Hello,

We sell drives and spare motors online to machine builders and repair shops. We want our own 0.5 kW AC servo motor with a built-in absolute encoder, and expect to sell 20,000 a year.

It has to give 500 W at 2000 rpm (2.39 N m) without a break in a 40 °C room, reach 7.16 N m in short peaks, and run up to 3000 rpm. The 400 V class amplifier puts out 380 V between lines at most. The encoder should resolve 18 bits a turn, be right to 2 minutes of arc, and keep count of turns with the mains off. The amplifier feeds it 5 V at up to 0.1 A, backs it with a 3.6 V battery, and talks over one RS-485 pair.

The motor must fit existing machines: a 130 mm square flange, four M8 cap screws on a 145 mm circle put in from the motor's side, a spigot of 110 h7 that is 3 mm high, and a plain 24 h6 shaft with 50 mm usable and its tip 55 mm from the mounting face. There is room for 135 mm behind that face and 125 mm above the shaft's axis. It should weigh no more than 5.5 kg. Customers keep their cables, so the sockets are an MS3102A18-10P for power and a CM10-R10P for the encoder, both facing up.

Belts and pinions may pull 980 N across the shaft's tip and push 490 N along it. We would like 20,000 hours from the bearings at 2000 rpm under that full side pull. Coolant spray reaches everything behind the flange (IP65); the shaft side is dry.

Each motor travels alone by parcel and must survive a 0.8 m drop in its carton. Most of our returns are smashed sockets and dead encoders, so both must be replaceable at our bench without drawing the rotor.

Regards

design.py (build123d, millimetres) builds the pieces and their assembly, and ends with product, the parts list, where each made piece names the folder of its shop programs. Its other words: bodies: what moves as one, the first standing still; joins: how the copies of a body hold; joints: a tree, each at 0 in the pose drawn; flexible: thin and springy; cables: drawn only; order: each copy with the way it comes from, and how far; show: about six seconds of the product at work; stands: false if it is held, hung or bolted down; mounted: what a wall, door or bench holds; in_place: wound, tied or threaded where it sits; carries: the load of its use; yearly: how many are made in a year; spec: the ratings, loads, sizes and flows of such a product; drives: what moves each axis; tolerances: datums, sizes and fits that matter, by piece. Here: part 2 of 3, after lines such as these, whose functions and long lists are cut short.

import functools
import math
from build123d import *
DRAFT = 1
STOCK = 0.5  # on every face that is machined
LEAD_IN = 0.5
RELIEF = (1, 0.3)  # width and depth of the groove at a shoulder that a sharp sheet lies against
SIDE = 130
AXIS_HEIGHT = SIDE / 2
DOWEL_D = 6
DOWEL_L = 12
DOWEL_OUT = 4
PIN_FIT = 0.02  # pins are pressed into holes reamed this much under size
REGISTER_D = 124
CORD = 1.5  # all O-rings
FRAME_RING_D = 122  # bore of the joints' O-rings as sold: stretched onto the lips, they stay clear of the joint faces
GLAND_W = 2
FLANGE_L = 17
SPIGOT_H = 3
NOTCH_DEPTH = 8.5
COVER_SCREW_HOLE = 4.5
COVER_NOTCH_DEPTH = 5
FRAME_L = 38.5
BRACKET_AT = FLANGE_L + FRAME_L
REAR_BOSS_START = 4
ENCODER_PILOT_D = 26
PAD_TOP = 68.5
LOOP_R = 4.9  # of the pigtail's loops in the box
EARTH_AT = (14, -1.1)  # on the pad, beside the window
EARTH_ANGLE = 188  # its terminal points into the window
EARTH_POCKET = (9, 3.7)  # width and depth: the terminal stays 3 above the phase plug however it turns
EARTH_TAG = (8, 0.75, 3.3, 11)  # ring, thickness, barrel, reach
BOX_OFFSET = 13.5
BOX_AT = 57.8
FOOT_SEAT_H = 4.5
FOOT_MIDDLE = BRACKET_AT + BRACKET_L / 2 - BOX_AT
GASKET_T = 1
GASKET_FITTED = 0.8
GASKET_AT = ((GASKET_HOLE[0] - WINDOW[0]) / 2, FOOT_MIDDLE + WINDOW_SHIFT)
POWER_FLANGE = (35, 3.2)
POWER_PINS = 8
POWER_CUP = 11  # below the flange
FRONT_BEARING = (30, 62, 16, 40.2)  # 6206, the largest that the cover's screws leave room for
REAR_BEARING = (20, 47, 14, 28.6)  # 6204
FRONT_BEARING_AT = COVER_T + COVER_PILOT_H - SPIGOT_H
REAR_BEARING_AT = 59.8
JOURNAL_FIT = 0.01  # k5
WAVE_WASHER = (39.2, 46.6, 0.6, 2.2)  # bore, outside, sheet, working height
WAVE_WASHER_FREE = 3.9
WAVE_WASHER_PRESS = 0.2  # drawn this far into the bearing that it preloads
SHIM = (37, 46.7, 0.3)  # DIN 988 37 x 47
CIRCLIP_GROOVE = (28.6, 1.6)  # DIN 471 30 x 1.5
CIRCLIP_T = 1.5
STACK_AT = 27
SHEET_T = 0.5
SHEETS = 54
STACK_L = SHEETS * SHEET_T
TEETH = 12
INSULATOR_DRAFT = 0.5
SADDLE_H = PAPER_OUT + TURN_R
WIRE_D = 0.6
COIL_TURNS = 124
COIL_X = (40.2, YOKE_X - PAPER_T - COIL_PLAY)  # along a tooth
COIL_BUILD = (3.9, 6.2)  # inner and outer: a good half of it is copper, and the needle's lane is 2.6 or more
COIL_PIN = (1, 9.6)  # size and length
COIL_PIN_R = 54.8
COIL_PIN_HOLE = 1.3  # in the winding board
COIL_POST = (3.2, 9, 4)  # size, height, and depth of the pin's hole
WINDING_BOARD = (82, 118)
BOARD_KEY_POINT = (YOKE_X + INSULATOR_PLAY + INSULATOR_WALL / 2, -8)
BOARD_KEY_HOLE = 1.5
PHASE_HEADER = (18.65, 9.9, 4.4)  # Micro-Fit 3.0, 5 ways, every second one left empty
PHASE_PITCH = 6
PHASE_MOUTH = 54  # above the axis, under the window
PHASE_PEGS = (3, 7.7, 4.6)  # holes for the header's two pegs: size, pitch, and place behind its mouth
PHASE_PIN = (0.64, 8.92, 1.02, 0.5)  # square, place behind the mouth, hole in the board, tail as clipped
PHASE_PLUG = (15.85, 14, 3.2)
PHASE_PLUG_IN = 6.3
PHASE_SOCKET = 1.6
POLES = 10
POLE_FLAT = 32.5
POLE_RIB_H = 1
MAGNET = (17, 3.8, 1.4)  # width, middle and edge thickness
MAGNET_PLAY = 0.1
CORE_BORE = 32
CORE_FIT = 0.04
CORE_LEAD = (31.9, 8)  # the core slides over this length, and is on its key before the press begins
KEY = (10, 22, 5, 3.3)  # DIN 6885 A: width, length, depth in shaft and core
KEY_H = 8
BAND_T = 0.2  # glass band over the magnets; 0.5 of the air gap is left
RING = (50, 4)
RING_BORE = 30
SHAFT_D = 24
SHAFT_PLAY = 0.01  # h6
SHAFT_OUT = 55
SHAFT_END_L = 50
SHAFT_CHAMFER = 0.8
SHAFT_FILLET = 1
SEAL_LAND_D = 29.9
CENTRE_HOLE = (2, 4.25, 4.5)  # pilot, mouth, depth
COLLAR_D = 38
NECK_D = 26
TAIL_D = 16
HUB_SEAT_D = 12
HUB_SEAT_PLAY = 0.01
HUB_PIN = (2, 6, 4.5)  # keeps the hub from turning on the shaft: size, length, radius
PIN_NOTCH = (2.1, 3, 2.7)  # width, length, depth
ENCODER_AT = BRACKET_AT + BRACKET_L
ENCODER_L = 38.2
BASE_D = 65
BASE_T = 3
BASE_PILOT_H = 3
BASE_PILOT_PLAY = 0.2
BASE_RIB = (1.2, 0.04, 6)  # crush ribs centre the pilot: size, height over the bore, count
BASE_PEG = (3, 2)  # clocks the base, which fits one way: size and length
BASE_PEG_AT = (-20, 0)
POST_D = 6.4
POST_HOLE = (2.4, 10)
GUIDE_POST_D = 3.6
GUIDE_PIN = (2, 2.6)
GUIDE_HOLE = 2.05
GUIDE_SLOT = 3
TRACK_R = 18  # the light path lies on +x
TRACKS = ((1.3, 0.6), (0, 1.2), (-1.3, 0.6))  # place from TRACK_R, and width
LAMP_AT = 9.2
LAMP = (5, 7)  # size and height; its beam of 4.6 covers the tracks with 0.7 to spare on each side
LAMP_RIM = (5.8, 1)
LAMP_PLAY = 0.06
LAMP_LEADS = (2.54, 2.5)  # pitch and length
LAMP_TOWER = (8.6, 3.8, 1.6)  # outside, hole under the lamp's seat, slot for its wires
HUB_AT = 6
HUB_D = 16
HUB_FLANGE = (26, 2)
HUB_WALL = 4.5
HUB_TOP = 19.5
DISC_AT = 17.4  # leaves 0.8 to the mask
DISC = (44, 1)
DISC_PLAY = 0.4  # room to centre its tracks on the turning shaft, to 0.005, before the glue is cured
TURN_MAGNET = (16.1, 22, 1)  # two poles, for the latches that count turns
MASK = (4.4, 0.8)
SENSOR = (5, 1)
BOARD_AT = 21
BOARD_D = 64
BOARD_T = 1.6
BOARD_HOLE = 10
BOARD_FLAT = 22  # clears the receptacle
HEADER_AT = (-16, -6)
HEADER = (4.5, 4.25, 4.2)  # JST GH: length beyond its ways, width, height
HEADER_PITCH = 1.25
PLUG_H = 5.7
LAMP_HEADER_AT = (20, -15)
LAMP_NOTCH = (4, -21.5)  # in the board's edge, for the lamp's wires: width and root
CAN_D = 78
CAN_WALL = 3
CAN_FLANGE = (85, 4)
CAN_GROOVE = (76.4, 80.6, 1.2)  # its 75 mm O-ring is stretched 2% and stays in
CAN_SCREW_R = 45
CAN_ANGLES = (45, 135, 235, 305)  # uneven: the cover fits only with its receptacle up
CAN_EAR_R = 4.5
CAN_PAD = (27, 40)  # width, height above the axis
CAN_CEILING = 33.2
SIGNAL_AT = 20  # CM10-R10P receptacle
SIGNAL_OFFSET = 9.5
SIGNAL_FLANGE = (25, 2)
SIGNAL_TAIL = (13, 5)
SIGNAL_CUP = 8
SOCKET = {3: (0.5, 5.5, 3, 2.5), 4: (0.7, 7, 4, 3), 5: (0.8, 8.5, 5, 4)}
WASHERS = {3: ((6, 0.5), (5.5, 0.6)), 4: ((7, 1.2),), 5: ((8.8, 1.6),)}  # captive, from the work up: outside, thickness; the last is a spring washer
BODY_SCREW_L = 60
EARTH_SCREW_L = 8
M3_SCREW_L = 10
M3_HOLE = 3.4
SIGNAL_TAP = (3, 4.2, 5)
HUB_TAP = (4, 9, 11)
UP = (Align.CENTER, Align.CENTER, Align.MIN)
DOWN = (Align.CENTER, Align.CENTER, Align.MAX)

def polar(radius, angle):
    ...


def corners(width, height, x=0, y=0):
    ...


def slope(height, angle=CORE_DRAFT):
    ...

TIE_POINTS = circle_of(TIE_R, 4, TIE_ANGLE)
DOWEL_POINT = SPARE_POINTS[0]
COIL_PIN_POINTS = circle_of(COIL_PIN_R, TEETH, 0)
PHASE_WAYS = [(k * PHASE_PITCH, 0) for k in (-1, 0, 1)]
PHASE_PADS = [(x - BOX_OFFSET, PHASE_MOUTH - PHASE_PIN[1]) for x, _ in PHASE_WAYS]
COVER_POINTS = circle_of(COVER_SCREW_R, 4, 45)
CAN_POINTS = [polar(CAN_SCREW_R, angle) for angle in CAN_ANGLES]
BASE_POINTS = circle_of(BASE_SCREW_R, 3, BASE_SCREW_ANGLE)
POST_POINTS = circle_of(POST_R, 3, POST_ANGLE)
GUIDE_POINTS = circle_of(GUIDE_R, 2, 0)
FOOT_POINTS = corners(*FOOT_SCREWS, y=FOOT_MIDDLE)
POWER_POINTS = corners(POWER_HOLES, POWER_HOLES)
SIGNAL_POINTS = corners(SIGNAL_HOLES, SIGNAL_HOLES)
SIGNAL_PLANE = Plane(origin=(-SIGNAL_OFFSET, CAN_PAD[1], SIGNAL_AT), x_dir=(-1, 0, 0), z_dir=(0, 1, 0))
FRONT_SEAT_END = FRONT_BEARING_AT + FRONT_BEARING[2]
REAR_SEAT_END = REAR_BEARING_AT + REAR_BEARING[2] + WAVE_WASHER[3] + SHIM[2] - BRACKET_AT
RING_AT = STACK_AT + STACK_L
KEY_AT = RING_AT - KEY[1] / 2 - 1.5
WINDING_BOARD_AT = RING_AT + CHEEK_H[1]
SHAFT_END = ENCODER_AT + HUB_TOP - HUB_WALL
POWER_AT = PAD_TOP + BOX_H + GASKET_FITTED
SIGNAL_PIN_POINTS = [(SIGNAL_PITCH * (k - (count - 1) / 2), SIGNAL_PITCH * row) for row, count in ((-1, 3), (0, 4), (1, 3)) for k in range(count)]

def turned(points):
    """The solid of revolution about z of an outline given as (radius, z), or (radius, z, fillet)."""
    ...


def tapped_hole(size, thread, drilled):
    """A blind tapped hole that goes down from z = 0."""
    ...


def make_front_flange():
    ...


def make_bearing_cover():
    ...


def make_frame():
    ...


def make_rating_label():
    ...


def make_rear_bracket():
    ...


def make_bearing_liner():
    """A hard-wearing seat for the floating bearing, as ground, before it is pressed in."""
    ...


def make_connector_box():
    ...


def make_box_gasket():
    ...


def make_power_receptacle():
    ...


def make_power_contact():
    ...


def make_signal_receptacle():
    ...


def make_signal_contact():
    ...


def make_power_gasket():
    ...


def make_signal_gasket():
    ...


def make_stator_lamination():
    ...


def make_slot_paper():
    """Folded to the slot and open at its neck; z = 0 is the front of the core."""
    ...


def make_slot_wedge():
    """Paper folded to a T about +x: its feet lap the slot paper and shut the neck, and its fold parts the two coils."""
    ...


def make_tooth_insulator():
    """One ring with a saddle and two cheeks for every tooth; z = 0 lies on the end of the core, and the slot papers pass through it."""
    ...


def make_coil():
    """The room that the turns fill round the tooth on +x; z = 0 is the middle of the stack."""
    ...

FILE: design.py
def make_winding_board():
    """Joins the coils in star on its inner layers, and carries the phase header."""
    with BuildPart() as board:
        with BuildSketch():
            Circle(WINDING_BOARD[1] / 2)
            Circle(WINDING_BOARD[0] / 2, mode=Mode.SUBTRACT)
            with Locations(COIL_PIN_POINTS):
                Circle(COIL_PIN_HOLE / 2, mode=Mode.SUBTRACT)
            with Locations(BOARD_KEY_POINT):
                Circle(BOARD_KEY_HOLE / 2, mode=Mode.SUBTRACT)
            with Locations((-BOX_OFFSET, PHASE_MOUTH - PHASE_PEGS[2])), GridLocations(PHASE_PEGS[1], 1, 2, 1):
                Circle(PHASE_PEGS[0] / 2, mode=Mode.SUBTRACT)
            with Locations(PHASE_PADS):
                Circle(PHASE_PIN[2] / 2, mode=Mode.SUBTRACT)
        extrude(amount=BOARD_T)
    return board.part


def make_phase_pin():
    """In the header's coordinates."""
    side, back, _, tail = PHASE_PIN
    level = PHASE_HEADER[2] / 2
    with BuildPart() as pin:
        with Locations((0, -back, level + side / 2)):
            Box(side, side, level + side / 2 + BOARD_T + tail, align=DOWN)
        with Locations((0, -back, level)):
            Box(side, back - 2, side, align=(Align.CENTER, Align.MIN, Align.CENTER))
    return pin.part


def make_phase_contact():
    """A crimped socket, in the header's coordinates."""
    pin = make_phase_pin()
    with BuildPart() as contact:
        with Locations((0, PHASE_PLUG[1] - PHASE_PLUG_IN, PHASE_HEADER[2] / 2)):
            Box(PHASE_SOCKET, PHASE_PLUG[1], PHASE_SOCKET, align=(Align.CENTER, Align.MAX, Align.CENTER))
        add(pin, mode=Mode.SUBTRACT)
    return contact.part


def make_phase_header():
    """Lies on the board at z = 0 with its mouth at y = 0, toward +y; its pegs are left off"""
    length, depth, high = PHASE_HEADER
    pin = make_phase_pin()
    with BuildPart() as header:
        Box(length, depth, high, align=(Align.CENTER, Align.MAX, Align.MIN))
        with Locations((0, 0, high / 2)):
            Box(PHASE_PLUG[0] + 0.1, 2 * PHASE_PLUG_IN, PHASE_PLUG[2] + 0.1, mode=Mode.SUBTRACT)
            with Locations((PHASE_PLUG[0] / 2, 0, 0)):  # keyway
                Box(1.5, 2 * PHASE_PLUG_IN, 1.3, mode=Mode.SUBTRACT)
        with Locations(PHASE_WAYS):
            add(pin, mode=Mode.SUBTRACT)
    return header.part


def make_phase_plug():
    """In the header's coordinates; its latch lies over the header, and the hook is left off"""
    width, length, thick = PHASE_PLUG
    high = PHASE_HEADER[2]
    with BuildPart() as plug:
        with Locations((0, length / 2 - PHASE_PLUG_IN, high / 2)):
            Box(width, length, thick)
            with Locations((width / 2, 0, 0)):  # key
                Box(1.4, length, 1.2)
            with Locations(PHASE_WAYS):
                Box(PHASE_SOCKET, length, PHASE_SOCKET, mode=Mode.SUBTRACT)
        with Locations((0, 1.5, (high + thick) / 2)):  # latch, on its root
            Box(3.4, 1.5, (high - thick) / 2 + 1, align=UP)
        with Locations((0, 1.5, high + 0.2)):
            Box(3.4, 11, 1.4, align=UP)
    return plug.part


# ---------------------------------------------------------------- Rotor
def rotor_outline():
    half = MAGNET[0] / 2 + MAGNET_PLAY
    pole = [(POLE_FLAT + POLE_RIB_H, -half), (POLE_FLAT, -half), (POLE_FLAT, half), (POLE_FLAT + POLE_RIB_H, half)]
    return [tuple(Vector(x, y).rotate(Axis.Z, k * 360 / POLES))[:2] for k in range(POLES) for x, y in pole]


def rotor_keyway():
    return corners(2 * KEY[3], KEY[0] + 0.04, x=CORE_BORE / 2)


def make_rotor_lamination():
    with BuildPart() as lamination:
        with BuildSketch():
            Polygon(*rotor_outline(), align=None)
            Circle(CORE_BORE / 2, mode=Mode.SUBTRACT)
            Polygon(*rotor_keyway(), align=None, mode=Mode.SUBTRACT)
        extrude(amount=SHEET_T)
    return lamination.part


def make_magnet():
    """Crowned against cogging; its flat back lies on x = 0."""
    width, middle, edge = MAGNET
    with BuildPart() as magnet:
        with BuildSketch():
            with BuildLine():
                Polyline((edge, width / 2), (0, width / 2), (0, -width / 2), (edge, -width / 2))
                ThreePointArc((edge, -width / 2), (middle, 0), (edge, width / 2))
            make_face()
        extrude(amount=STACK_L)
    return magnet.part


def make_magnet_band():
    """Wound taut: it lies on every crown and spans the gaps between them."""
    width, middle, edge = MAGNET
    crown = ((width / 2) ** 2 + (middle - edge) ** 2) / (2 * (middle - edge))
    with BuildPart() as band:
        with BuildSketch():
            RegularPolygon(POLE_FLAT + middle - crown, POLES)
            offset(amount=crown + BAND_T)
            offset(amount=-BAND_T, mode=Mode.SUBTRACT)
        extrude(amount=STACK_L)
    return band.part


def make_balance_ring():
    bore, rim, t, c = RING_BORE / 2, RING[0] / 2, RING[1], LEAD_IN
    return turned([(bore + c, 0), (rim - c, 0), (rim, c), (rim, t), (bore, t), (bore, c)])


def shaft_front():
    """Outline (radius, station) from the tip to the collar; the corner after the shaft end is rounded."""
    end, land, journal = (SHAFT_D - SHAFT_PLAY) / 2, SEAL_LAND_D / 2, (FRONT_BEARING[0] + JOURNAL_FIT) / 2
    shoulder = SHAFT_END_L - SHAFT_OUT
    return [(end - SHAFT_CHAMFER, -SHAFT_OUT), (end, SHAFT_CHAMFER - SHAFT_OUT), (end, shoulder), (land - SHAFT_CHAMFER, shoulder), (land, shoulder + SHAFT_CHAMFER),
            (land, FRONT_BEARING_AT - CIRCLIP_GROOVE[1]), (journal, FRONT_BEARING_AT), (journal, FRONT_SEAT_END), (COLLAR_D / 2, FRONT_SEAT_END), (COLLAR_D / 2, STACK_AT)]


def shaft_rear():
    """Outline (radius, station) from the encoder end to the collar."""
    steps = [((HUB_SEAT_D - HUB_SEAT_PLAY) / 2, ENCODER_AT + HUB_AT - 1), (TAIL_D / 2, REAR_BEARING_AT + REAR_BEARING[2] + 1), ((REAR_BEARING[0] + JOURNAL_FIT) / 2, REAR_BEARING_AT),
             (NECK_D / 2, RING_AT + RING[1] + LEAD_IN), ((RING_BORE + CORE_FIT) / 2, RING_AT - LEAD_IN)]
    points, start = [], SHAFT_END
    for radius, end in steps:
        points += [(radius - LEAD_IN, start), (radius, start - LEAD_IN), (radius, end)]
        start = end
    lead, seat, press = CORE_LEAD[0] / 2, (CORE_BORE + CORE_FIT) / 2, RING_AT - CORE_LEAD[1]
    return points + [(lead, start - 2 * LEAD_IN), (lead, press), (seat, press - LEAD_IN), (seat, STACK_AT), (COLLAR_D / 2, STACK_AT)]


def make_shaft():
    pilot, mouth, depth = CENTRE_HOLE
    cone = (mouth - pilot) / 2 / math.tan(math.radians(30))
    centre = turned([(0, 0), (mouth / 2, 0), (pilot / 2, cone), (pilot / 2, depth), (0, depth + slope(pilot / 2, 31))])
    thread = tapped_hole(*HUB_TAP)
    with BuildPart() as shaft:
        with BuildSketch(Plane.XZ) as outline:
            Polygon((0, -SHAFT_OUT), *shaft_front(), *shaft_rear()[-2::-1], (0, SHAFT_END), align=None)
            fillet(outline.vertices().sort_by_distance((*shaft_front()[2], 0))[0], SHAFT_FILLET)
            with Locations((CIRCLIP_GROOVE[0] / 2, FRONT_BEARING_AT)):
                Rectangle(2, CIRCLIP_GROOVE[1], align=(Align.MIN, Align.MAX), mode=Mode.SUBTRACT)
            with Locations((CORE_BORE / 2 - RELIEF[1], STACK_AT)):
                Rectangle(2, RELIEF[0], align=(Align.MIN, Align.MIN), mode=Mode.SUBTRACT)
        revolve(axis=Axis.Z)
        with Locations((0, 0, -SHAFT_OUT)):
            add(centre, mode=Mode.SUBTRACT)
        with Locations((0, 0, SHAFT_END)):
            add(thread, mode=Mode.SUBTRACT)
        with BuildSketch(Plane.YZ.offset(CORE_BORE / 2 - KEY[2])):  # keyway under the rotor core
            with Locations((0, KEY_AT)):
                SlotOverall(KEY[1], KEY[0], rotation=90)
        extrude(amount=2 * KEY[2], mode=Mode.SUBTRACT)
        with BuildSketch(Plane.YZ.offset(HUB_SEAT_D / 2 - PIN_NOTCH[2])):  # notch for the hub's pin
            with Locations((0, SHAFT_END)):
                SlotOverall(2 * PIN_NOTCH[1], PIN_NOTCH[0], rotation=90)
        extrude(amount=2 * PIN_NOTCH[2], mode=Mode.SUBTRACT)
    return shaft.part


# ---------------------------------------------------------------- Encoder
def make_encoder_base():
    pilot, hole = (ENCODER_PILOT_D - BASE_PILOT_PLAY) / 2, TAIL_D / 2 + 0.5
    plate = turned([(hole, BASE_T), (hole + slope(BASE_T, DRAFT), 0), (pilot - 2, 0), (pilot - 2 + slope(BASE_PILOT_H, DRAFT), -BASE_PILOT_H), (pilot - LEAD_IN, -BASE_PILOT_H), (pilot, LEAD_IN - BASE_PILOT_H),
                    (pilot, 0), (BASE_D / 2, 0), (BASE_D / 2 - slope(BASE_T, DRAFT), BASE_T)])
    peg = turned([(0, 0), (BASE_PEG[0] / 2, 0), (BASE_PEG[0] / 2, LEAD_IN - BASE_PEG[1]), (BASE_PEG[0] / 2 - LEAD_IN, -BASE_PEG[1]), (0, -BASE_PEG[1])])
    size, crush, ribs = BASE_RIB
    rib = turned([(0, 0), (size / 2, 0), (size / 2, 3 * LEAD_IN - BASE_PILOT_H), (size / 4, LEAD_IN - BASE_PILOT_H), (0, LEAD_IN - BASE_PILOT_H)])
    seat_top = LAMP_AT + LAMP_RIM[1] + LEAD_IN
    with BuildPart() as base:
        add(plate)
        with PolarLocations((ENCODER_PILOT_D - size) / 2 + crush, ribs):
            add(rib)
        with BuildSketch(Plane.XY.offset(BASE_T)):  # posts for the board
            with Locations(POST_POINTS):
                Circle(POST_D / 2 + slope(BOARD_AT, DRAFT))
        extrude(amount=BOARD_AT - BASE_T, taper=DRAFT)
        with BuildSketch(Plane.XY.offset(BOARD_AT)):
            with Locations(POST_POINTS):
                Circle(POST_HOLE[0] / 2 + 0.05)
        extrude(amount=POST_HOLE[1], dir=(0, 0, -1), taper=INSULATOR_DRAFT, mode=Mode.SUBTRACT)
        with BuildSketch():  # the posts are cored from below
            with Locations(POST_POINTS):
                Circle(POST_D / 2 - 1.3)
        extrude(amount=BOARD_AT - POST_HOLE[1] - 2, taper=DRAFT, mode=Mode.SUBTRACT)
        with BuildSketch(Plane.XY.offset(BASE_T)):  # posts for the pins that place the board
            with Locations(GUIDE_POINTS):
                Circle(GUIDE_POST_D / 2 + slope(BOARD_AT, DRAFT))
        extrude(amount=BOARD_AT - BASE_T, taper=DRAFT)
        with Locations([(x, y, BOARD_AT) for x, y in GUIDE_POINTS]):
            Cylinder(GUIDE_PIN[0] / 2, GUIDE_PIN[1], align=UP)
        chamfer(base.edges().group_by(Axis.Z)[-1], LEAD_IN)
        with BuildSketch(Plane.XY.offset(BASE_T)):  # tower for the lamp
            with Locations((TRACK_R, 0)):
                Circle(LAMP_TOWER[0] / 2)
        extrude(amount=seat_top - BASE_T, taper=DRAFT)
        with Locations((TRACK_R, 0, LAMP_AT)):
            Cylinder((LAMP_RIM[0] + LAMP_PLAY) / 2, seat_top - LAMP_AT, align=UP, mode=Mode.SUBTRACT)
        with BuildSketch(Plane.XY.offset(seat_top)):  # hole for its leads and slot for their wires; the rim's seat runs nearly all round
            with Locations((TRACK_R, 0)):
                Circle(LAMP_TOWER[1] / 2)
                Rectangle(LAMP_TOWER[2] + 0.3, LAMP_TOWER[0], align=(Align.CENTER, Align.MAX))
        extrude(amount=seat_top - BASE_T, dir=(0, 0, -1), taper=DRAFT, mode=Mode.SUBTRACT)
        with Locations(BASE_PEG_AT):
            add(peg)
        with BuildSketch(Plane.XY.offset(BASE_T)):
            with Locations(BASE_POINTS):
                Circle(M3_HOLE / 2)
        extrude(amount=BASE_T, dir=(0, 0, -1), taper=DRAFT, mode=Mode.SUBTRACT)
    return base.part


def hub_outline():
    """Outline (radius, height) of the hub from its top round to its mouth."""
    rim, pilot = HUB_FLANGE[0] / 2, HUB_D / 2
    return [(pilot - 0.3, HUB_TOP), (pilot, HUB_TOP - 0.3), (pilot, DISC_AT), (rim, DISC_AT), (rim, DISC_AT - HUB_FLANGE[1]), (pilot, DISC_AT - HUB_FLANGE[1]), (pilot, HUB_AT + 0.3), (pilot - 0.3, HUB_AT)]


def hub_bore():
    bore, floor = HUB_SEAT_D / 2, HUB_TOP - HUB_WALL
    return [(bore + LEAD_IN, HUB_AT), (bore, HUB_AT + LEAD_IN), (bore, floor), (COVER_SCREW_HOLE / 2, floor)]


def make_encoder_hub():
    blank = turned([*hub_outline(), *hub_bore(), (COVER_SCREW_HOLE / 2, HUB_TOP)])
    with BuildPart() as hub:
        add(blank)
        with Locations((HUB_PIN[2], 0, HUB_TOP)):
            Hole((HUB_PIN[0] - PIN_FIT) / 2)
    return hub.part


def make_code_disc():
    with BuildPart() as disc:
        with BuildSketch():
            Circle(DISC[0] / 2)
            Circle((HUB_D + DISC_PLAY) / 2, mode=Mode.SUBTRACT)
        extrude(amount=DISC[1])
        with BuildSketch(Plane.XY.offset(DISC[1])):  # the three etched tracks, without their lines
            for place, width in TRACKS:
                Circle(TRACK_R + place + width / 2)
                Circle(TRACK_R + place - width / 2, mode=Mode.SUBTRACT)
        extrude(amount=-0.05, mode=Mode.SUBTRACT)
    return disc.part


def make_lamp():
    with BuildPart() as lamp:
        Cylinder(LAMP_RIM[0] / 2, LAMP_RIM[1], align=UP)
        Cylinder(LAMP[0] / 2, LAMP[1], align=UP)
        fillet(lamp.edges().sort_by(Axis.Z)[-1], LAMP[0] / 2 - 0.1)
        with GridLocations(LAMP_LEADS[0], 1, 2, 1):
            Box(0.5, 0.5, LAMP_LEADS[1], align=DOWN)
    return lamp.part


def block(length, width, height):
    with BuildPart() as piece:
        Box(length, width, height, align=UP)
    return piece.part


def make_sensor():
    return block(SENSOR[0], SENSOR[0], SENSOR[1])


def make_mask():
    return block(MASK[0], MASK[0], MASK[1])


def make_encoder_board():
    with BuildPart() as board:
        with BuildSketch():
            Circle(BOARD_D / 2)
            Circle(BOARD_HOLE / 2, mode=Mode.SUBTRACT)
            with Locations((0, BOARD_FLAT)):
                Rectangle(BOARD_D, BOARD_D, align=(Align.CENTER, Align.MIN), mode=Mode.SUBTRACT)
            with Locations(POST_POINTS):
                Circle(1.6, mode=Mode.SUBTRACT)
            with Locations(GUIDE_POINTS[0]):
                Circle(GUIDE_HOLE / 2, mode=Mode.SUBTRACT)
            with Locations(GUIDE_POINTS[1]):
                SlotOverall(GUIDE_SLOT, GUIDE_HOLE, mode=Mode.SUBTRACT)
            with Locations((LAMP_HEADER_AT[0], LAMP_NOTCH[1] - BOARD_D / 4)):
                SlotOverall(BOARD_D / 2, LAMP_NOTCH[0], rotation=90, mode=Mode.SUBTRACT)
        extrude(amount=BOARD_T)
    return board.part


def header_length(ways):
    return HEADER[0] + (ways - 1) * HEADER_PITCH


def make_board_header(ways):
    with BuildPart() as header:
        Box(header_length(ways), *HEADER[1:], align=UP)
        with Locations((0, 0, 1)):
            Box(header_length(ways) - 1.9, HEADER[1] - 1.3, HEADER[2], align=UP, mode=Mode.SUBTRACT)
            with Locations((ways / 3, HEADER[1] / 2, 0)):  # keyway
                Box(1.1, 2, HEADER[2], align=UP, mode=Mode.SUBTRACT)
    return header.part


def make_board_plug(ways):
    with BuildPart() as plug:
        Box(header_length(ways) - 2, HEADER[1] - 1.4, PLUG_H, align=UP)
        with Locations((ways / 3, HEADER[1] / 2 - 0.7, 0)):  # key
            Box(1, 1.2, PLUG_H, align=UP)
    return plug.part


def can_room():
    rim, deep = CAN_D / 2 - CAN_WALL, ENCODER_L - CAN_WALL
    with BuildPart() as room:
        add(turned([(0, -STOCK), (rim, -STOCK), (rim - slope(deep, DRAFT), deep), (0, deep)]))
        fillet(room.edges().filter_by(GeomType.CIRCLE).sort_by(Axis.Z)[-1], 2)
        split(bisect_by=Plane(origin=(0, CAN_CEILING, 0), z_dir=(0, 1, slope(1, DRAFT))), keep=Keep.BOTTOM)  # a thicker wall takes the receptacle's screws
    return room.part


def can_slide():
    """The core of the receptacle's hole."""
    with BuildPart() as core:
        with BuildSketch(SIGNAL_PLANE.offset(3 * STOCK)):
            Circle(SIGNAL_TAIL[0] / 2 - 0.1)
        extrude(amount=12, dir=(0, -1, 0), taper=2)
    return core.part


@functools.cache
def can_casting():
    room, hole = can_room(), can_slide()
    groove = turned([(CAN_GROOVE[0] / 2 - 0.1, -STOCK), (CAN_GROOVE[0] / 2, CAN_GROOVE[2]), (CAN_GROOVE[1] / 2, CAN_GROOVE[2]), (CAN_GROOVE[1] / 2 + 0.1, -STOCK)])
    rim, high = CAN_FLANGE[0] / 2, CAN_FLANGE[1]
    can = turned([(0, -STOCK), (rim, -STOCK), (rim - slope(high + STOCK, 2), high), (CAN_D / 2 - slope(high + STOCK, DRAFT), high, 1),
                  (CAN_D / 2 - slope(ENCODER_L + STOCK, DRAFT), ENCODER_L, 4), (0, ENCODER_L)])
    with BuildPart() as casting:
        add(can)
        with BuildSketch(Plane.XY.offset(-STOCK)):  # pad for the receptacle
            with Locations((-SIGNAL_OFFSET, CAN_PAD[1] + STOCK + slope(ENCODER_L, DRAFT) / 2)):
                RectangleRounded(CAN_PAD[0] + 1.2, 18, 1.5, align=(Align.CENTER, Align.MAX))
        extrude(amount=SIGNAL_AT + CAN_PAD[0] / 2 + STOCK, taper=DRAFT)
        with BuildSketch(Plane.XY.offset(-STOCK)):  # four ears
            with Locations([Location(polar(CAN_SCREW_R - CAN_EAR_R, angle), angle) for angle in CAN_ANGLES]):
                SlotCenterToCenter(2 * CAN_EAR_R, 2 * CAN_EAR_R)
        extrude(amount=high + STOCK, taper=2)
        add([room, groove, hole], mode=Mode.SUBTRACT)
    return casting.part


def make_encoder_cover():
    casting, thread = can_casting(), tapped_hole(*SIGNAL_TAP)
    with BuildPart() as cover:
        add(casting)
        split(bisect_by=Plane.XY)
        with Locations(CAN_POINTS):
            Hole(M3_HOLE / 2)
        with Locations(SIGNAL_PLANE.location):
            Box(CAN_PAD[0] + 4, 2 * (SIGNAL_AT - CAN_FLANGE[1] - 1), 3, align=UP, mode=Mode.SUBTRACT)
            Cylinder(SIGNAL_TAIL[0] / 2 + 0.25, 14, align=DOWN, mode=Mode.SUBTRACT)
            with Locations(SIGNAL_POINTS):
                add(thread, mode=Mode.SUBTRACT)
    return cover.part


# ---------------------------------------------------------------- Standard parts
def ring(bore, outside, width, edge=0.0):
    with BuildPart() as piece:
        Cylinder(outside / 2, width, align=UP)
        Hole(bore / 2)
        if edge:
            chamfer(piece.edges().filter_by(GeomType.CIRCLE), edge)
    return piece.part


def ball_track(bore, outside, width, play):
    """The room that the balls sweep."""
    with BuildPart() as track:
        with Locations((0, 0, width / 2)):
            Torus((bore + outside) / 4, 0.15 * (outside - bore) + play)
    return track.part


def make_inner_ring(bore, outside, width, land):
    blank, raceway = ring(bore, land, width), ball_track(bore, outside, width, 0.05)
    with BuildPart() as piece:
        add(blank)
        chamfer(piece.edges().filter_by(GeomType.CIRCLE).group_by(SortBy.RADIUS)[0], 0.8)
        add(raceway, mode=Mode.SUBTRACT)
    return piece.part


def make_outer_ring(bore, outside, width, land):
    """With its seals, which stand back from the faces, and its balls as one ring"""
    rim, seal, inner = outside / 2, outside / 2 - (land - bore) / 2, land / 2 + 0.1
    half = [(inner, 0.3), (seal, 0.3), (seal, 0), (rim - 0.8, 0), (rim, 0.8)]
    blank, balls = turned(half + [(r, width - z) for r, z in half[::-1]]), ball_track(bore, outside, width, 0)
    with BuildPart() as piece:
        add([blank, balls])
    return piece.part


def make_wave_washer():
    bore, outside, sheet, high = WAVE_WASHER
    wave = (high + WAVE_WASHER_PRESS - sheet) / 2
    rim = lambda radius: Edge.make_spline([(*polar(radius, a), wave + wave * math.cos(math.radians(3 * a))) for a in range(0, 360, 10)], periodic=True)
    with BuildPart() as washer:
        extrude(Face.make_surface_from_curves(rim(bore / 2), rim(outside / 2)), amount=sheet, dir=(0, 0, 1))
    return washer.part


def make_circlip():
    inner, lug, back, gap = CIRCLIP_GROOVE[0] / 2, 5, 3.5, 4.2
    with BuildPart() as clip:
        with BuildSketch():
            with Locations((0, 0.2 * back)):
                Circle(inner + 0.8 * back)
            Rectangle(gap + 8, inner + lug, align=(Align.CENTER, Align.MAX))
            Circle(inner + lug, mode=Mode.INTERSECT)
            Circle(inner, mode=Mode.SUBTRACT)
            Rectangle(gap, 2 * inner, align=(Align.CENTER, Align.MAX), mode=Mode.SUBTRACT)
            with Locations((0, -inner - lug / 2)), GridLocations(gap + 4, 1, 2, 1):
                Circle(1, mode=Mode.SUBTRACT)
        extrude(amount=CIRCLIP_T)
    return clip.part


def make_key():
    with BuildPart() as key:
        with BuildSketch():
            SlotOverall(KEY[1], KEY[0])
        extrude(amount=KEY_H)
        chamfer(key.edges().group_by(Axis.Z)[0] + key.edges().group_by(Axis.Z)[-1], 0.3)
    return key.part


def make_dowel(size, length):
    with BuildPart() as dowel:
        Cylinder(size / 2, length, align=UP)
        chamfer(dowel.edges().filter_by(GeomType.CIRCLE), size / 10)
    return dowel.part


def make_o_ring(bore):
    with BuildPart() as seal:
        Torus((bore + CORD) / 2, CORD / 2)
    return seal.part


def make_socket_screw(size, length):
    _, head, high, key = SOCKET[size]
    blank = turned([(0, -length), (0.38 * size, -length), (size / 2, 0.12 * size - length), (size / 2, 0), (head / 2, 0), (head / 2, 0.9 * high), (0.45 * head, high), (0, high)])
    with BuildPart() as screw:
        add(blank)
        with BuildSketch(Plane.XY.offset(high)):
            RegularPolygon(key / 2, 6, major_radius=False)
        extrude(amount=-0.55 * high, mode=Mode.SUBTRACT)
    return screw.part


def make_pan_screw(size, length, head, high, point):
    blank = turned([(0, -length), (0.38 * size if point < 1 else 0.3, -length), (size / 2, point - length), (size / 2, 0), (head / 2, 0), (head / 2, 0.5 * high), (0.3 * head, high), (0, high)])
    with BuildPart() as screw:
        add(blank)
        with Locations((0, 0, high)), PolarLocations(0, 2, 0, 180):
            Box(0.5 * head, 0.12 * head, 0.6 * high, align=DOWN, mode=Mode.SUBTRACT)
    return screw.part


def washers_high(size):
    return sum(thickness for _, thickness in WASHERS[size])


def make_sems_screw(size, length):
    """A socket cap screw whose thread is rolled after its washers are on; z = 0 is the face that bears on the work."""
    screw, level = make_socket_screw(size, length), 0
    with BuildPart() as sems:
        for outside, thickness in WASHERS[size]:
            with Locations((0, 0, level)):
                Cylinder(outside / 2, thickness, align=UP)
            level += thickness
        with Locations((size / 2 + 0.2, 0, level)):  # the spring washer's split
            Box(size, 0.3, thickness, align=(Align.MIN, Align.CENTER, Align.MAX), mode=Mode.SUBTRACT)
        with Locations((0, 0, level)):
            add(screw)
    return sems.part


def make_earth_terminal():
    outside, thickness, barrel, reach = EARTH_TAG
    with BuildPart() as terminal:
        with BuildSketch():
            Circle(outside / 2)
            Rectangle(reach - 4, 0.85 * barrel, align=(Align.MIN, Align.CENTER))
            Circle(2.15, mode=Mode.SUBTRACT)
        extrude(amount=thickness)
        with BuildSketch(Plane.YZ.offset(reach)):
            with Locations((0, barrel / 2)):
                Circle(barrel / 2)
                Circle(barrel / 2 - thickness, mode=Mode.SUBTRACT)
        extrude(amount=-4.8)
    return terminal.part


# ---------------------------------------------------------------- Places
MOTOR = Plane(origin=(0, 0, AXIS_HEIGHT), x_dir=(-1, 0, 0), z_dir=(0, 1, 0)).location
FLIP = Rot(180, 0, 0)


def at(station, point=(0, 0), angle=0):
    return MOTOR * Location((*point, station), (0, 0, angle))


def world(x, y, station):
    return [round(v, 2) for v in (-x, station, y + AXIS_HEIGHT)]


BOX = Pos(BOX_OFFSET, BOX_AT, AXIS_HEIGHT + PAD_TOP)

POWER = Pos(BOX_OFFSET, BOX_AT, AXIS_HEIGHT + POWER_AT)
SIGNAL = Pos(SIGNAL_OFFSET, ENCODER_AT + SIGNAL_AT, AXIS_HEIGHT + CAN_PAD[1] + GASKET_FITTED)
EARTH = BOX * Location((EARTH_AT[0], FOOT_MIDDLE + EARTH_AT[1], -EARTH_POCKET[1]), (0, 0, EARTH_ANGLE))
PHASE = at(WINDING_BOARD_AT + BOARD_T, (-BOX_OFFSET, PHASE_MOUTH))
TOOTH_ANGLES = [k * 360 / TEETH for k in range(TEETH)]
BOARD_TOP = ENCODER_AT + BOARD_AT + BOARD_T

if __name__ == "__main__":
    stator_sheet, rotor_sheet, insulator, coil, magnet = make_stator_lamination(), make_rotor_lamination(), make_tooth_insulator(), make_coil(), make_magnet()
    dowel, frame_ring, power_contact, signal_contact = make_dowel(DOWEL_D, DOWEL_L), make_o_ring(REGISTER_D), make_power_contact(), make_signal_contact()
    body_screw, cover_screw, m3_screw = make_sems_screw(5, BODY_SCREW_L), make_socket_screw(4, 10), make_sems_screw(3, M3_SCREW_L)
    pan_screw, board_screw = make_pan_screw(3, 6, 5.6, 2.4, 0.36), make_pan_screw(2.9, 9.5, 5.5, 2.4, 2.3)
    paper, wedge, coil_pin = make_slot_paper(), make_slot_wedge(), make_dowel(*COIL_PIN)
    phase_pin, phase_contact = make_phase_pin(), make_phase_contact()
    assembly = Compound(children=[
        at(0) * make_front_flange(),  # Front flange-1
        at(-SPIGOT_H) * make_bearing_cover(),  # Bearing cover-1
        at(FLANGE_L) * make_frame(),  # Frame-1
        at(BRACKET_AT) * make_rear_bracket(),  # Rear bracket-1
        Location((-SIDE / 2, FLANGE_L + FRAME_L / 2, AXIS_HEIGHT), (0, -90, 0)) * make_rating_label(),  # Rating label-1
        *[at(station, DOWEL_POINT) * dowel for station in (FLANGE_L - DOWEL_OUT, BRACKET_AT + DOWEL_OUT - DOWEL_L)],  # Dowel
        *[at(station) * frame_ring for station in (FLANGE_L - GLAND_W / 2, BRACKET_AT + GLAND_W / 2)],  # Frame O-ring
        *[at(NOTCH_DEPTH, p) * FLIP * body_screw for p in TIE_POINTS],  # Body screw
        *[at(COVER_NOTCH_DEPTH - SPIGOT_H, p) * FLIP * cover_screw for p in COVER_POINTS],  # Cover screw
        *[at(STACK_AT + k * SHEET_T) * stator_sheet for k in range(SHEETS)],  # Stator lamination
        *[at(STACK_AT, angle=a) * paper for a in TOOTH_ANGLES],  # Slot paper
        at(STACK_AT) * FLIP * insulator,  # Tooth insulator-1
        at(RING_AT) * insulator,  # Tooth insulator-2
        *[at(STACK_AT + STACK_L / 2, angle=a) * coil for a in TOOTH_ANGLES],  # Coil
        *[at(STACK_AT, angle=a + 180 / TEETH) * wedge for a in TOOTH_ANGLES],  # Slot wedge
        *[at(RING_AT + COIL_POST[1] - COIL_POST[2], p) * coil_pin for p in COIL_PIN_POINTS],  # Coil pin
        at(WINDING_BOARD_AT) * make_winding_board(),  # Winding board-1
        PHASE * make_phase_header(),  # Phase header-1
        *[PHASE * Pos(*p) * phase_pin for p in PHASE_WAYS],  # Phase pin
        PHASE * make_phase_plug(),  # Phase plug-1
        *[PHASE * Pos(*p) * phase_contact for p in PHASE_WAYS],  # Phase contact
        at(0) * make_shaft(),  # Shaft-1
        at(KEY_AT, (CORE_BORE / 2 - KEY[2], 0)) * Rot(0, 90, 0) * make_key(),  # Key-1
        *[at(STACK_AT + k * SHEET_T) * rotor_sheet for k in range(SHEETS)],  # Rotor lamination
        *[at(STACK_AT, angle=k * 360 / POLES) * Pos(POLE_FLAT, 0) * magnet for k in range(POLES)],  # Magnet
        at(STACK_AT) * make_magnet_band(),  # Magnet band-1
        at(RING_AT) * make_balance_ring(),  # Balance ring-1
        at(FRONT_BEARING_AT) * make_inner_ring(*FRONT_BEARING),  # Front bearing inner-1
        at(FRONT_BEARING_AT) * make_outer_ring(*FRONT_BEARING),  # Front bearing outer-1
        at(FRONT_BEARING_AT - CIRCLIP_T) * make_circlip(),  # Circlip-1
        at(BRACKET_AT + REAR_BOSS_START) * make_bearing_liner(),  # Bearing liner-1
        at(REAR_BEARING_AT) * make_inner_ring(*REAR_BEARING),  # Rear bearing inner-1
        at(REAR_BEARING_AT) * make_outer_ring(*REAR_BEARING),  # Rear bearing outer-1
        at(REAR_BEARING_AT + REAR_BEARING[2] - WAVE_WASHER_PRESS) * make_wave_washer(),  # Wave washer-1
        at(BRACKET_AT + REAR_SEAT_END - SHIM[2]) * ring(*SHIM),  # Shim-1
        EARTH * make_earth_terminal(),  # Earth terminal-1
        EARTH * Pos(0, 0, EARTH_TAG[1]) * make_sems_screw(4, EARTH_SCREW_L),  # Earth screw-1
        BOX * Pos(*GASKET_AT, (GASKET_FITTED - GASKET_T) / 2) * make_box_gasket(),  # Box gasket-1
        BOX * make_connector_box(),  # Connector box-1
        *[BOX * Pos(x, y, FOOT_SEAT_H) * m3_screw for x, y in FOOT_POINTS],  # Box screw
        POWER * Pos(0, 0, -(GASKET_FITTED + GASKET_T) / 2) * make_power_gasket(),  # Power gasket-1
        POWER * make_power_receptacle(),  # Power receptacle-1
        *[POWER * Pos(x, y) * power_contact for x, y in corners(POWER_PINS, POWER_PINS)],  # Power contact
        *[POWER * Pos(x, y, POWER_FLANGE[1]) * m3_screw for x, y in POWER_POINTS],  # Box screw
        at(ENCODER_AT) * make_encoder_base(),  # Encoder base-1
        *[at(ENCODER_AT + BASE_T, p) * m3_screw for p in BASE_POINTS],  # Encoder screw
        at(ENCODER_AT + LAMP_AT, (TRACK_R, 0)) * make_lamp(),  # Lamp-1
        at(ENCODER_AT) * make_encoder_hub(),  # Encoder hub-1
        at(ENCODER_AT + HUB_TOP - HUB_PIN[1], (HUB_PIN[2], 0)) * make_dowel(*HUB_PIN[:2]),  # Hub pin-1
        at(ENCODER_AT + DISC_AT) * make_code_disc(),  # Code disc-1
        at(ENCODER_AT + DISC_AT + DISC[1]) * ring(*TURN_MAGNET),  # Turn magnet-1
        at(ENCODER_AT + HUB_TOP) * make_socket_screw(4, 12),  # Hub screw-1
        at(ENCODER_AT + BOARD_AT) * make_encoder_board(),  # Encoder board-1
        at(ENCODER_AT + BOARD_AT - SENSOR[1], (TRACK_R, 0)) * make_sensor(),  # Sensor-1
        at(ENCODER_AT + BOARD_AT - SENSOR[1] - MASK[1], (TRACK_R, 0)) * make_mask(),  # Mask-1
        at(BOARD_TOP, HEADER_AT) * make_board_header(6),  # Board header-1
        at(BOARD_TOP + 1, HEADER_AT) * make_board_plug(6),  # Board plug-1
        at(BOARD_TOP, LAMP_HEADER_AT) * make_board_header(2),  # Lamp header-1
        at(BOARD_TOP + 1, LAMP_HEADER_AT) * make_board_plug(2),  # Lamp plug-1
        *[at(BOARD_TOP, p) * board_screw for p in POST_POINTS],  # Board screw
        at(ENCODER_AT + CAN_GROOVE[2] / 2) * make_o_ring(CAN_GROOVE[0]),  # Encoder O-ring-1
        at(ENCODER_AT) * make_encoder_cover(),  # Encoder cover-1
        *[at(ENCODER_AT + CAN_FLANGE[1], p) * m3_screw for p in CAN_POINTS],  # Lid screw
        SIGNAL * Pos(0, 0, -(GASKET_FITTED + GASKET_T) / 2) * make_signal_gasket(),  # Signal gasket-1
        SIGNAL * make_signal_receptacle(),  # Signal receptacle-1
        *[SIGNAL * Pos(x, y) * signal_contact for x, y in SIGNAL_PIN_POINTS],  # Signal contact
        *[SIGNAL * Pos(x, y, SIGNAL_FLANGE[1]) * pan_screw for x, y in SIGNAL_POINTS],  # Signal screw
    ])


# ---------------------------------------------------------------- Wiring
def way(points):
    return [["housing", world(*point)] for point in points]


def coil_end(radius):
    """The station of the rear coil ends at that radius."""
    share = (radius - COIL_X[0]) / (COIL_X[1] - COIL_X[0])
    return RING_AT + SADDLE_H + COIL_BUILD[0] + share * (COIL_BUILD[1] - COIL_BUILD[0])


def crossover(angle):
    """Two neighbouring coils are wound from one wire, which passes from the first to the second."""
    radius, steps = COIL_X[0] + 2, 4
    return [(*polar(radius, angle + k * 360 / TEETH / steps), coil_end(radius) + math.sin(math.pi * k / steps)) for k in range(steps + 1)]


def coil_tail(angle):
    """A coil's other end goes through the notch of the outer cheek, and is wrapped and soldered on its pin."""
    return [(*polar(radius, angle), RING_AT + COIL_POST[1] + 1.5) for radius in (COIL_X[1], COIL_PIN_R - COIL_PIN[0] / 2)]


def up_to_cup(start, side, lane):
    """Through the window, and in a loop round one side of the box to a solder cup; the loop lets the box be held aside while plug and earth screw go in.

    Lane 0 runs low, to a rear cup; lane 1 runs over it, to a front cup. Points are across, rearward and up from the middle of the box's underside.
    """
    cup, high = POWER_PINS / 2, POWER_AT - POWER_CUP - PAD_TOP
    middle, heights = ((6.2, -6.3), (4, 3.8, 3.8, 3.8, 3.8)) if lane == 0 else ((7.5, -6.6), (6.2, 6.2, 6.5, 7.5, 9.6))
    turn = [(middle[0] + x, middle[1] + y, z) for (x, y), z in zip((polar(LOOP_R, -45 * k) for k in range(5)), heights)]
    if lane == 0:
        loop = [(6.6, 7.3, 2.7), (8.6, 3.2, 4.6), (10.4, -1.6, 4.4), *turn, (1.8, -1.6, 4.6), (3, 2.2, 7.2), (cup, cup, high)]
    else:
        loop = [(7.2, 9.2, 4.6), (9.4, 4, 7), (11.7, -1.4, 6.6), *turn, (cup, -cup, high)]
    return [(-BOX_OFFSET - x, PAD_TOP + z, BOX_AT + y) for x, y, z in [*start, *[(side * x, y, z) for x, y, z in loop]]]


def signal_wire(k):
    """From way k of the board's plug to its cup in the encoder receptacle; a loop above the board lets the cover be lifted to unplug it."""
    wide, bend, loop_r, exit_r = (2.5 - k) * HEADER_PITCH, 3.6, 13.4, 6.6
    x, y, top = HEADER_AT[0] - wide, HEADER_AT[1], BOARD_TOP + 1 + PLUG_H
    middle, high = (HEADER_AT[0] + loop_r, y - bend), top + bend
    side, back = SIGNAL_PIN_POINTS[(3, 0, 4, 1, 5, 2)[k]]
    cup = (-SIGNAL_OFFSET - side, CAN_PAD[1] + GASKET_FITTED - SIGNAL_CUP, ENCODER_AT + SIGNAL_AT + back)
    rise = [(x, y - bend + a, top + b) for a, b in (polar(bend, angle) for angle in (0, 22.5, 45, 67.5))]
    loop = [(middle[0] + a, middle[1] + b, high) for a, b in (polar(loop_r + wide, angle) for angle in (180, 195, *range(210, 451, 20)))]
    leave = [(middle[0] + a, middle[1] + loop_r + exit_r + b, high) for a, b in (polar(exit_r - wide, angle) for angle in (247.5, 225, 202.5, 180))]
    fall = [(cup[0], BOARD_FLAT - 6, high - 0.8), (cup[0], BOARD_FLAT + 1, BOARD_TOP + 5), (cup[0], cup[1] - 4.5, cup[2] + 1.8), cup]
    return rise + loop + leave + fall


def lamp_wire(side):
    """Out of the lamp's tower, along the base, up through the notch in the board and over into its plug."""
    low, top, bend = ENCODER_AT + BASE_T + 0.6, BOARD_TOP + 1 + PLUG_H, 4.1
    (x, y), wide = LAMP_HEADER_AT, side * HEADER_PITCH / 2
    along = [(TRACK_R + side * LAMP_LEADS[0] / 2, 0, ENCODER_AT + LAMP_AT - LAMP_LEADS[1]), (TRACK_R + side * 0.5, -0.8, low + 1.2), (TRACK_R + side * 0.35, -3, low + 0.1),
             (TRACK_R + side * 0.35, -6, low), (TRACK_R + wide, y, low), (TRACK_R + 1 + wide, y - 1.2 * bend, low + 0.4), (x + wide, y - 1.9 * bend, low + bend)]
    return along + [(x + wide, y - 2 * bend, BOARD_TOP - 6)] + [(x + wide, y - bend - a, top + b) for a, b in (polar(bend, angle) for angle in range(0, 181, 30))]


PLUG_BACK = (WINDING_BOARD_AT + BOARD_T + PHASE_HEADER[2] / 2 - BOX_AT, PHASE_MOUTH + PHASE_PLUG[1] - PHASE_PLUG_IN - PAD_TOP)
BARREL = (EARTH_AT[0] + polar(EARTH_TAG[3], EARTH_ANGLE)[0], FOOT_MIDDLE + EARTH_AT[1] + polar(EARTH_TAG[3], EARTH_ANGLE)[1], EARTH_TAG[2] / 2 - EARTH_POCKET[1])
POWER_LEADS = {
    "red": up_to_cup([(0, *PLUG_BACK), (0.5, 11.7, -3.8), (2.8, 10, -0.6)], 1, 0),
    "white": up_to_cup([(-PHASE_PITCH, *PLUG_BACK), (-PHASE_PITCH, PLUG_BACK[0], -1.5)], -1, 1),
    "black": up_to_cup([(PHASE_PITCH, *PLUG_BACK), (PHASE_PITCH, PLUG_BACK[0], -1.5)], 1, 1),
    "green": up_to_cup([BARREL, (-0.5, 7.6, -2), (-3.9, 8.2, -0.4)], -1, 0),
}


def copies(name, count, first=1):
    return [f"{name}-{k}" for k in range(first, first + count)]


def put(names, way_in, travel):
    return {"put": [names] if isinstance(names, str) else names, "from": list(way_in), "travel": travel}


FRONT, REAR, ABOVE = (0, -1, 0), (0, 1, 0), (0, 0, 1)
STATOR_SHEETS, ROTOR_SHEETS = copies("Stator lamination", SHEETS), copies("Rotor lamination", SHEETS)
PAPERS, WEDGES, COILS, COIL_PINS = (copies(name, TEETH) for name in ("Slot paper", "Slot wedge", "Coil", "Coil pin"))
INSULATORS, MAGNETS = copies("Tooth insulator", 2), copies("Magnet", POLES)
OVER_RELIEF, OVER_LEAD = round(RELIEF[0] / SHEET_T), round((CORE_LEAD[1] + LEAD_IN) / SHEET_T)
POWER_UNIT = {"bought": "power receptacle MS3102A18-10P, 4 pins, 500 V, 23 A"}
SIGNAL_UNIT = {"bought": "encoder receptacle CM10-R10P, 10 pins, 100 V, 3 A"}
FRONT_UNIT = {"bought": "sealed ball bearing 6206-2RS C3, 30 x 62 x 16", "material": "bearing steel 100Cr6", "finish": "bright steel"}
REAR_UNIT = {**FRONT_UNIT, "bought": "sealed ball bearing 6204-2RS, 20 x 47 x 14"}
ZINC = {"finish": "zinc steel"}
READ_HEAD = {"bought": "optical encoder chip with its reticle fitted, three tracks sampled at once, 18 bit interpolator, SPI, QFN-20, 3.3 V 20 mA"}
PHASE_HEADER_UNIT = {"bought": "Micro-Fit 3.0 header 43650, right angle, 3 of 5 ways loaded, 600 V 8.5 A"}
PHASE_PLUG_UNIT = {"bought": "Micro-Fit 3.0 plug 43645, keyed and latched, 3 of 5 ways loaded, 600 V 8.5 A"}
BLACK = "#1c1c1e paint"


def sems(size, length, grams):
    washers = "spring and plain washers" if len(WASHERS[size]) > 1 else "spring washer"
    thread = {"male": True, "d": size, "pitch": SOCKET[size][0], "from": [0, 0, 0], "to": [0, 0, washers_high(size) - length]}
    return {"bought": f"sems socket cap screw M{size} x {length}, 8.8, with captive {washers}", "material": "zinc steel", "grams": grams, "threads": [thread], **ZINC}


def band(diameter, z, size):
    """The tolerance of a round face about the piece's axis."""
    return {"at": [0, 0, round(z, 2)], "d": round(diameter, 2), "size": size}


def iso_band(nominal, drawn_over, z, limits):
    """The ISO 286 limits of a nominal size, for a face that is drawn between them."""
    return band(nominal + drawn_over, z, [round(limit - drawn_over, 3) for limit in limits])


product = {
    "name": "AC servo motor, 0.5 kW, 130 mm flange",
    "yearly": 20000,
    "pieces": {
        "Front flange": {"folder": "front_flange", "material": "aluminium A380", "finish": "aluminium", "inside": BLACK},  # painted black but for its turned faces
        "Bearing cover": {"folder": "bearing_cover", "material": "aluminium A380", "finish": "grey cast aluminium"},
        "Frame": {"folder": "frame", "material": "aluminium 6063-T6", "finish": BLACK},
        "Rear bracket": {"folder": "rear_bracket", "material": "aluminium A380", "finish": BLACK},
        "Rating label": {"folder": "rating_label", "material": "PET", "finish": "light grey plastic"},
        "Connector box": {"folder": "connector_box", "material": "aluminium A380", "finish": BLACK},
        "Box gasket": {"folder": "box_gasket", "material": "rubber NBR", "finish": "black rubber"},
        "Stator lamination": {"folder": "stator_lamination", "material": "electrical steel M400-50A", "finish": "steel"},
        "Tooth insulator": {"folder": "tooth_insulator", "material": "PBT-GF30 V0", "finish": "#e6d8b0 plastic"},
        "Shaft": {"folder": "shaft", "material": "steel C45", "finish": "bright steel"},
        "Rotor lamination": {"folder": "rotor_lamination", "material": "electrical steel M400-50A", "finish": "steel"},
        "Balance ring": {"folder": "balance_ring", "material": "free-cutting steel 11SMnPb30", "finish": "bright steel"},
        "Bearing liner": {"folder": "bearing_liner", "material": "steel C45", "finish": "bright steel"},
        "Winding board": {"folder": "winding_board", "material": "FR4", "finish": "green"},
        "Encoder base": {"folder": "encoder_base", "material": "PPS-GF40", "finish": "black plastic"},
        "Encoder hub": {"folder": "encoder_hub", "material": "aluminium 6061-T6", "finish": "aluminium"},
        "Encoder board": {"folder": "encoder_board", "material": "FR4", "finish": "green"},
        "Encoder cover": {"folder": "encoder_cover", "material": "aluminium A380", "finish": BLACK},
        "Coil": {"bought": f"enamelled copper wire {WIRE_D} mm, class F, {COIL_TURNS} turns", "material": "copper", "finish": "copper", "grams": 34},
        "Slot paper": {"bought": "aramid slot paper 0.25, class H, strip 35 wide", "material": "paper", "finish": "#efe6c8 paper", "grams": 0.44, "flexible": True},
        "Slot wedge": {"bought": "aramid slot closure and phase separator 0.25, class H, strip 35 wide", "material": "paper", "finish": "#efe6c8 paper", "grams": 0.34, "flexible": True},
        "Coil pin": {"bought": "barbed bobbin pin 1 x 9.6, tinned brass, 8 A", "material": "brass", "finish": "tin", "grams": 0.06},
        "Phase header": {**PHASE_HEADER_UNIT, "material": "LCP", "finish": "black plastic", "grams": 0.8},
        "Phase pin": {**PHASE_HEADER_UNIT, "material": "brass", "finish": "tin", "grams": 0.04},
        "Phase plug": {**PHASE_PLUG_UNIT, "material": "PBT", "finish": "black plastic", "grams": 0.8},
        "Phase contact": {**PHASE_PLUG_UNIT, "material": "phosphor bronze", "finish": "tin", "grams": 0.1},
        "Magnet band": {"bought": "glass-epoxy banding tape 0.2, class F", "material": "glass fibre", "finish": "#e8e0b8 plastic", "grams": 2.3, "flexible": True},
        "Magnet": {"bought": "neodymium magnet N38SH, crowned, 17 x 3.8 x 27", "material": "neodymium", "finish": "nickel", "grams": 10.4},
        "Key": {"bought": "parallel key DIN6885 A 10 x 8 x 22, steel C45", "material": "steel C45", "finish": "bright steel", "grams": 12.4},
        "Front bearing inner": {**FRONT_UNIT, "grams": 60},
        "Front bearing outer": {**FRONT_UNIT, "grams": 140},
        "Rear bearing inner": {**REAR_UNIT, "grams": 32},
        "Rear bearing outer": {**REAR_UNIT, "grams": 74},
        "Circlip": {"bought": "shaft circlip DIN 471 30 x 1.5, groove 28.6 x 1.6", "material": "spring steel", "finish": "blackened spring steel", "grams": 3.2},
        "Wave washer": {"bought": f"wave spring washer for bearing 6204, 46.6 x 39.2 x 0.6, free height {WAVE_WASHER_FREE}, 90 N as fitted", "material": "spring steel", "finish": "bright steel", "grams": 2.3, "flexible": True},
        "Shim": {"bought": "shim ring DIN 988 37 x 47 x 0.3, steel", "material": "steel", "finish": "bright steel", "grams": 1.5},
        "Dowel": {"bought": "ISO2338 6x12"},
        "Hub pin": {"bought": "ISO2338 2x6"},
        "Frame O-ring": {"bought": f"O-ring {FRAME_RING_D} x {CORD}, NBR 70", "material": "rubber NBR", "finish": "black rubber", "grams": 0.8},
        "Encoder O-ring": {"bought": "O-ring 75 x 1.5, NBR 70", "material": "rubber NBR", "finish": "black rubber", "grams": 0.5},
        "Body screw": sems(5, BODY_SCREW_L, 10.5),
        "Cover screw": {"bought": "ISO4762 M4x10", **ZINC},
        "Box screw": sems(3, M3_SCREW_L, 1.1),
        "Earth screw": sems(4, EARTH_SCREW_L, 1.9),
        "Earth terminal": {"bought": "crimp ring terminal M4, uninsulated, 0.5-1.5 mm2", "material": "copper, tinned", "finish": "tin", "grams": 0.6},
        "Encoder screw": sems(3, M3_SCREW_L, 1.1),
        "Lid screw": sems(3, M3_SCREW_L, 1.1),
        "Hub screw": {"bought": "ISO4762 M4x12", **ZINC},
        "Board screw": {"bought": "TAPPING 2.9x9.5", **ZINC},
        "Signal screw": {"bought": "ISO7045 M3x6", **ZINC},
        "Power receptacle": {**POWER_UNIT, "material": "aluminium", "finish": "#26272a paint", "grams": 26},
        "Power contact": {**POWER_UNIT, "material": "brass", "finish": "silver", "grams": 1.2},
        "Power gasket": {"bought": "flange gasket for shell size 18, 1 mm", "material": "rubber NBR", "finish": "black rubber", "grams": 0.8},
        "Signal receptacle": {**SIGNAL_UNIT, "material": "zinc", "finish": "nickel", "grams": 12},
        "Signal contact": {**SIGNAL_UNIT, "material": "brass", "finish": "gold", "grams": 0.1},
        "Signal gasket": {"bought": "flange gasket for CM10, 1 mm", "material": "rubber NBR", "finish": "black rubber", "grams": 0.5},
        "Code disc": {"bought": f"glass code disc {DISC[0]} x {HUB_D + DISC_PLAY:g} x {DISC[1]}, three nonius tracks, 18 bit", "material": "glass", "finish": "clear", "grams": 3.3},
        "Turn magnet": {"bought": "bonded neodymium ring magnet 22 x 16.1 x 1, magnetised across", "material": "neodymium", "finish": "black plastic", "grams": 1.1},
        "Mask": {**READ_HEAD, "material": "glass", "finish": "clear", "grams": 0.04},
        "Sensor": {**READ_HEAD, "material": "epoxy", "finish": "black plastic", "grams": 0.07},
        "Lamp": {"bought": "infrared LED 5 mm, 850 nm, parallel beam 4.6 mm, 1.5 V 20 mA", "material": "epoxy", "finish": "clear", "grams": 0.2},
        "Lamp header": {"bought": "JST GH header BM02B, 2 ways, 50 V 1 A", "material": "PA9T", "finish": "white plastic", "grams": 0.1},
        "Lamp plug": {"bought": "JST GH plug GHR-02V, 2 ways, 50 V 1 A", "material": "PBT", "finish": "white plastic", "grams": 0.1},
        "Board header": {"bought": "JST GH header BM06B, 6 ways, 50 V 1 A", "material": "PA9T", "finish": "white plastic", "grams": 0.2},
        "Board plug": {"bought": "JST GH plug GHR-06V, 6 ways, 50 V 1 A", "material": "PBT", "finish": "white plastic", "grams": 0.2},
    },
    "bodies": {
        "housing": ["Frame-1"],
        "rotor": ["Shaft-1", "Key-1", *ROTOR_SHEETS, *MAGNETS, "Magnet band-1", "Balance ring-1", "Front bearing inner-1", "Rear bearing inner-1", "Circlip-1",
                  "Encoder hub-1", "Hub pin-1", "Code disc-1", "Turn magnet-1", "Hub screw-1"],
    },
    "joins": [
        *[[a, b, "glue"] for sheets in (STATOR_SHEETS, ROTOR_SHEETS) for a, b in zip(sheets, sheets[1:])],  # bonding varnish on the strip
        *[[sheet, "Frame-1", "press"] for sheet in STATOR_SHEETS[OVER_RELIEF:]],  # the frame is shrunk on hot, over retaining compound
        *[[sheet, "Shaft-1", "press"] for sheet in ROTOR_SHEETS[OVER_RELIEF:-OVER_LEAD]],
        [INSULATORS[0], STATOR_SHEETS[0], "press"], [INSULATORS[1], STATOR_SHEETS[-1], "press"],  # by three pegs each, between the flanks of radial slots
        *[[paper, STATOR_SHEETS[SHEETS // 2], "glue"] for paper in PAPERS],  # varnished to all the sheets
        *[[wedge, paper, "glue"] for wedge, paper in zip(WEDGES, PAPERS)],  # by the winding's varnish
        *[[coil, insulator, "tie"] for coil in COILS for insulator in INSULATORS],
        *[[pin, INSULATORS[1], "press"] for pin in COIL_PINS],
        *[[part, "Winding board-1", "solder"] for part in (*COIL_PINS, *copies("Phase pin", 3))],
        *[["Magnet band-1", magnet, "glue"] for magnet in MAGNETS],  # by its own epoxy, cured after winding
        ["Front bearing outer-1", "Front flange-1", "press"], ["Bearing liner-1", "Rear bracket-1", "press"],
        *[[magnet, ROTOR_SHEETS[SHEETS // 2], "glue"] for magnet in MAGNETS],  # bonded to all the sheets
        *[[part, "Shaft-1", "press"] for part in ("Balance ring-1", "Front bearing inner-1", "Rear bearing inner-1")],
        ["Circlip-1", "Shaft-1", "snap"],
        ["Dowel-1", "Frame-1", "press"], ["Dowel-2", "Frame-1", "press"], ["Rating label-1", "Frame-1", "glue"],
        ["Hub pin-1", "Encoder hub-1", "press"],
        ["Hub screw-1", "Shaft-1", "glue"], *[[screw, "Front flange-1", "glue"] for screw in copies("Cover screw", 4)],  # thread locker
        *[[screw, "Encoder cover-1", "glue"] for screw in copies("Signal screw", 4)],  # thread locker
        ["Code disc-1", "Encoder hub-1", "glue"], ["Turn magnet-1", "Encoder hub-1", "glue"], ["Lamp-1", "Encoder base-1", "glue"],
        *[[part, "Encoder board-1", "solder"] for part in ("Sensor-1", "Board header-1", "Lamp header-1")],
        *[[f"{name} plug-1", f"{name} header-1", "press"] for name in ("Board", "Lamp", "Phase")],  # held by their contacts and latches
    ],
    "joints": [{"name": "shaft", "type": "hinge", "on": "housing", "moves": "rotor", "at": [0, 0, AXIS_HEIGHT], "axis": list(FRONT)}],
    # 1.6 N m an ampere at the shaft, warm: 1.5 A rated, 4.5 A peak. Rated 500 W at 2000 rpm; from there to the top speed of 3000 rpm the power stays and the torque falls.
    "drives": [{"joint": "shaft", "by": [STATOR_SHEETS[SHEETS // 2], "Magnet-1"], "rated": 2.39, "peak": 7.16, "speed": 3000 * 6, "brake": False}],
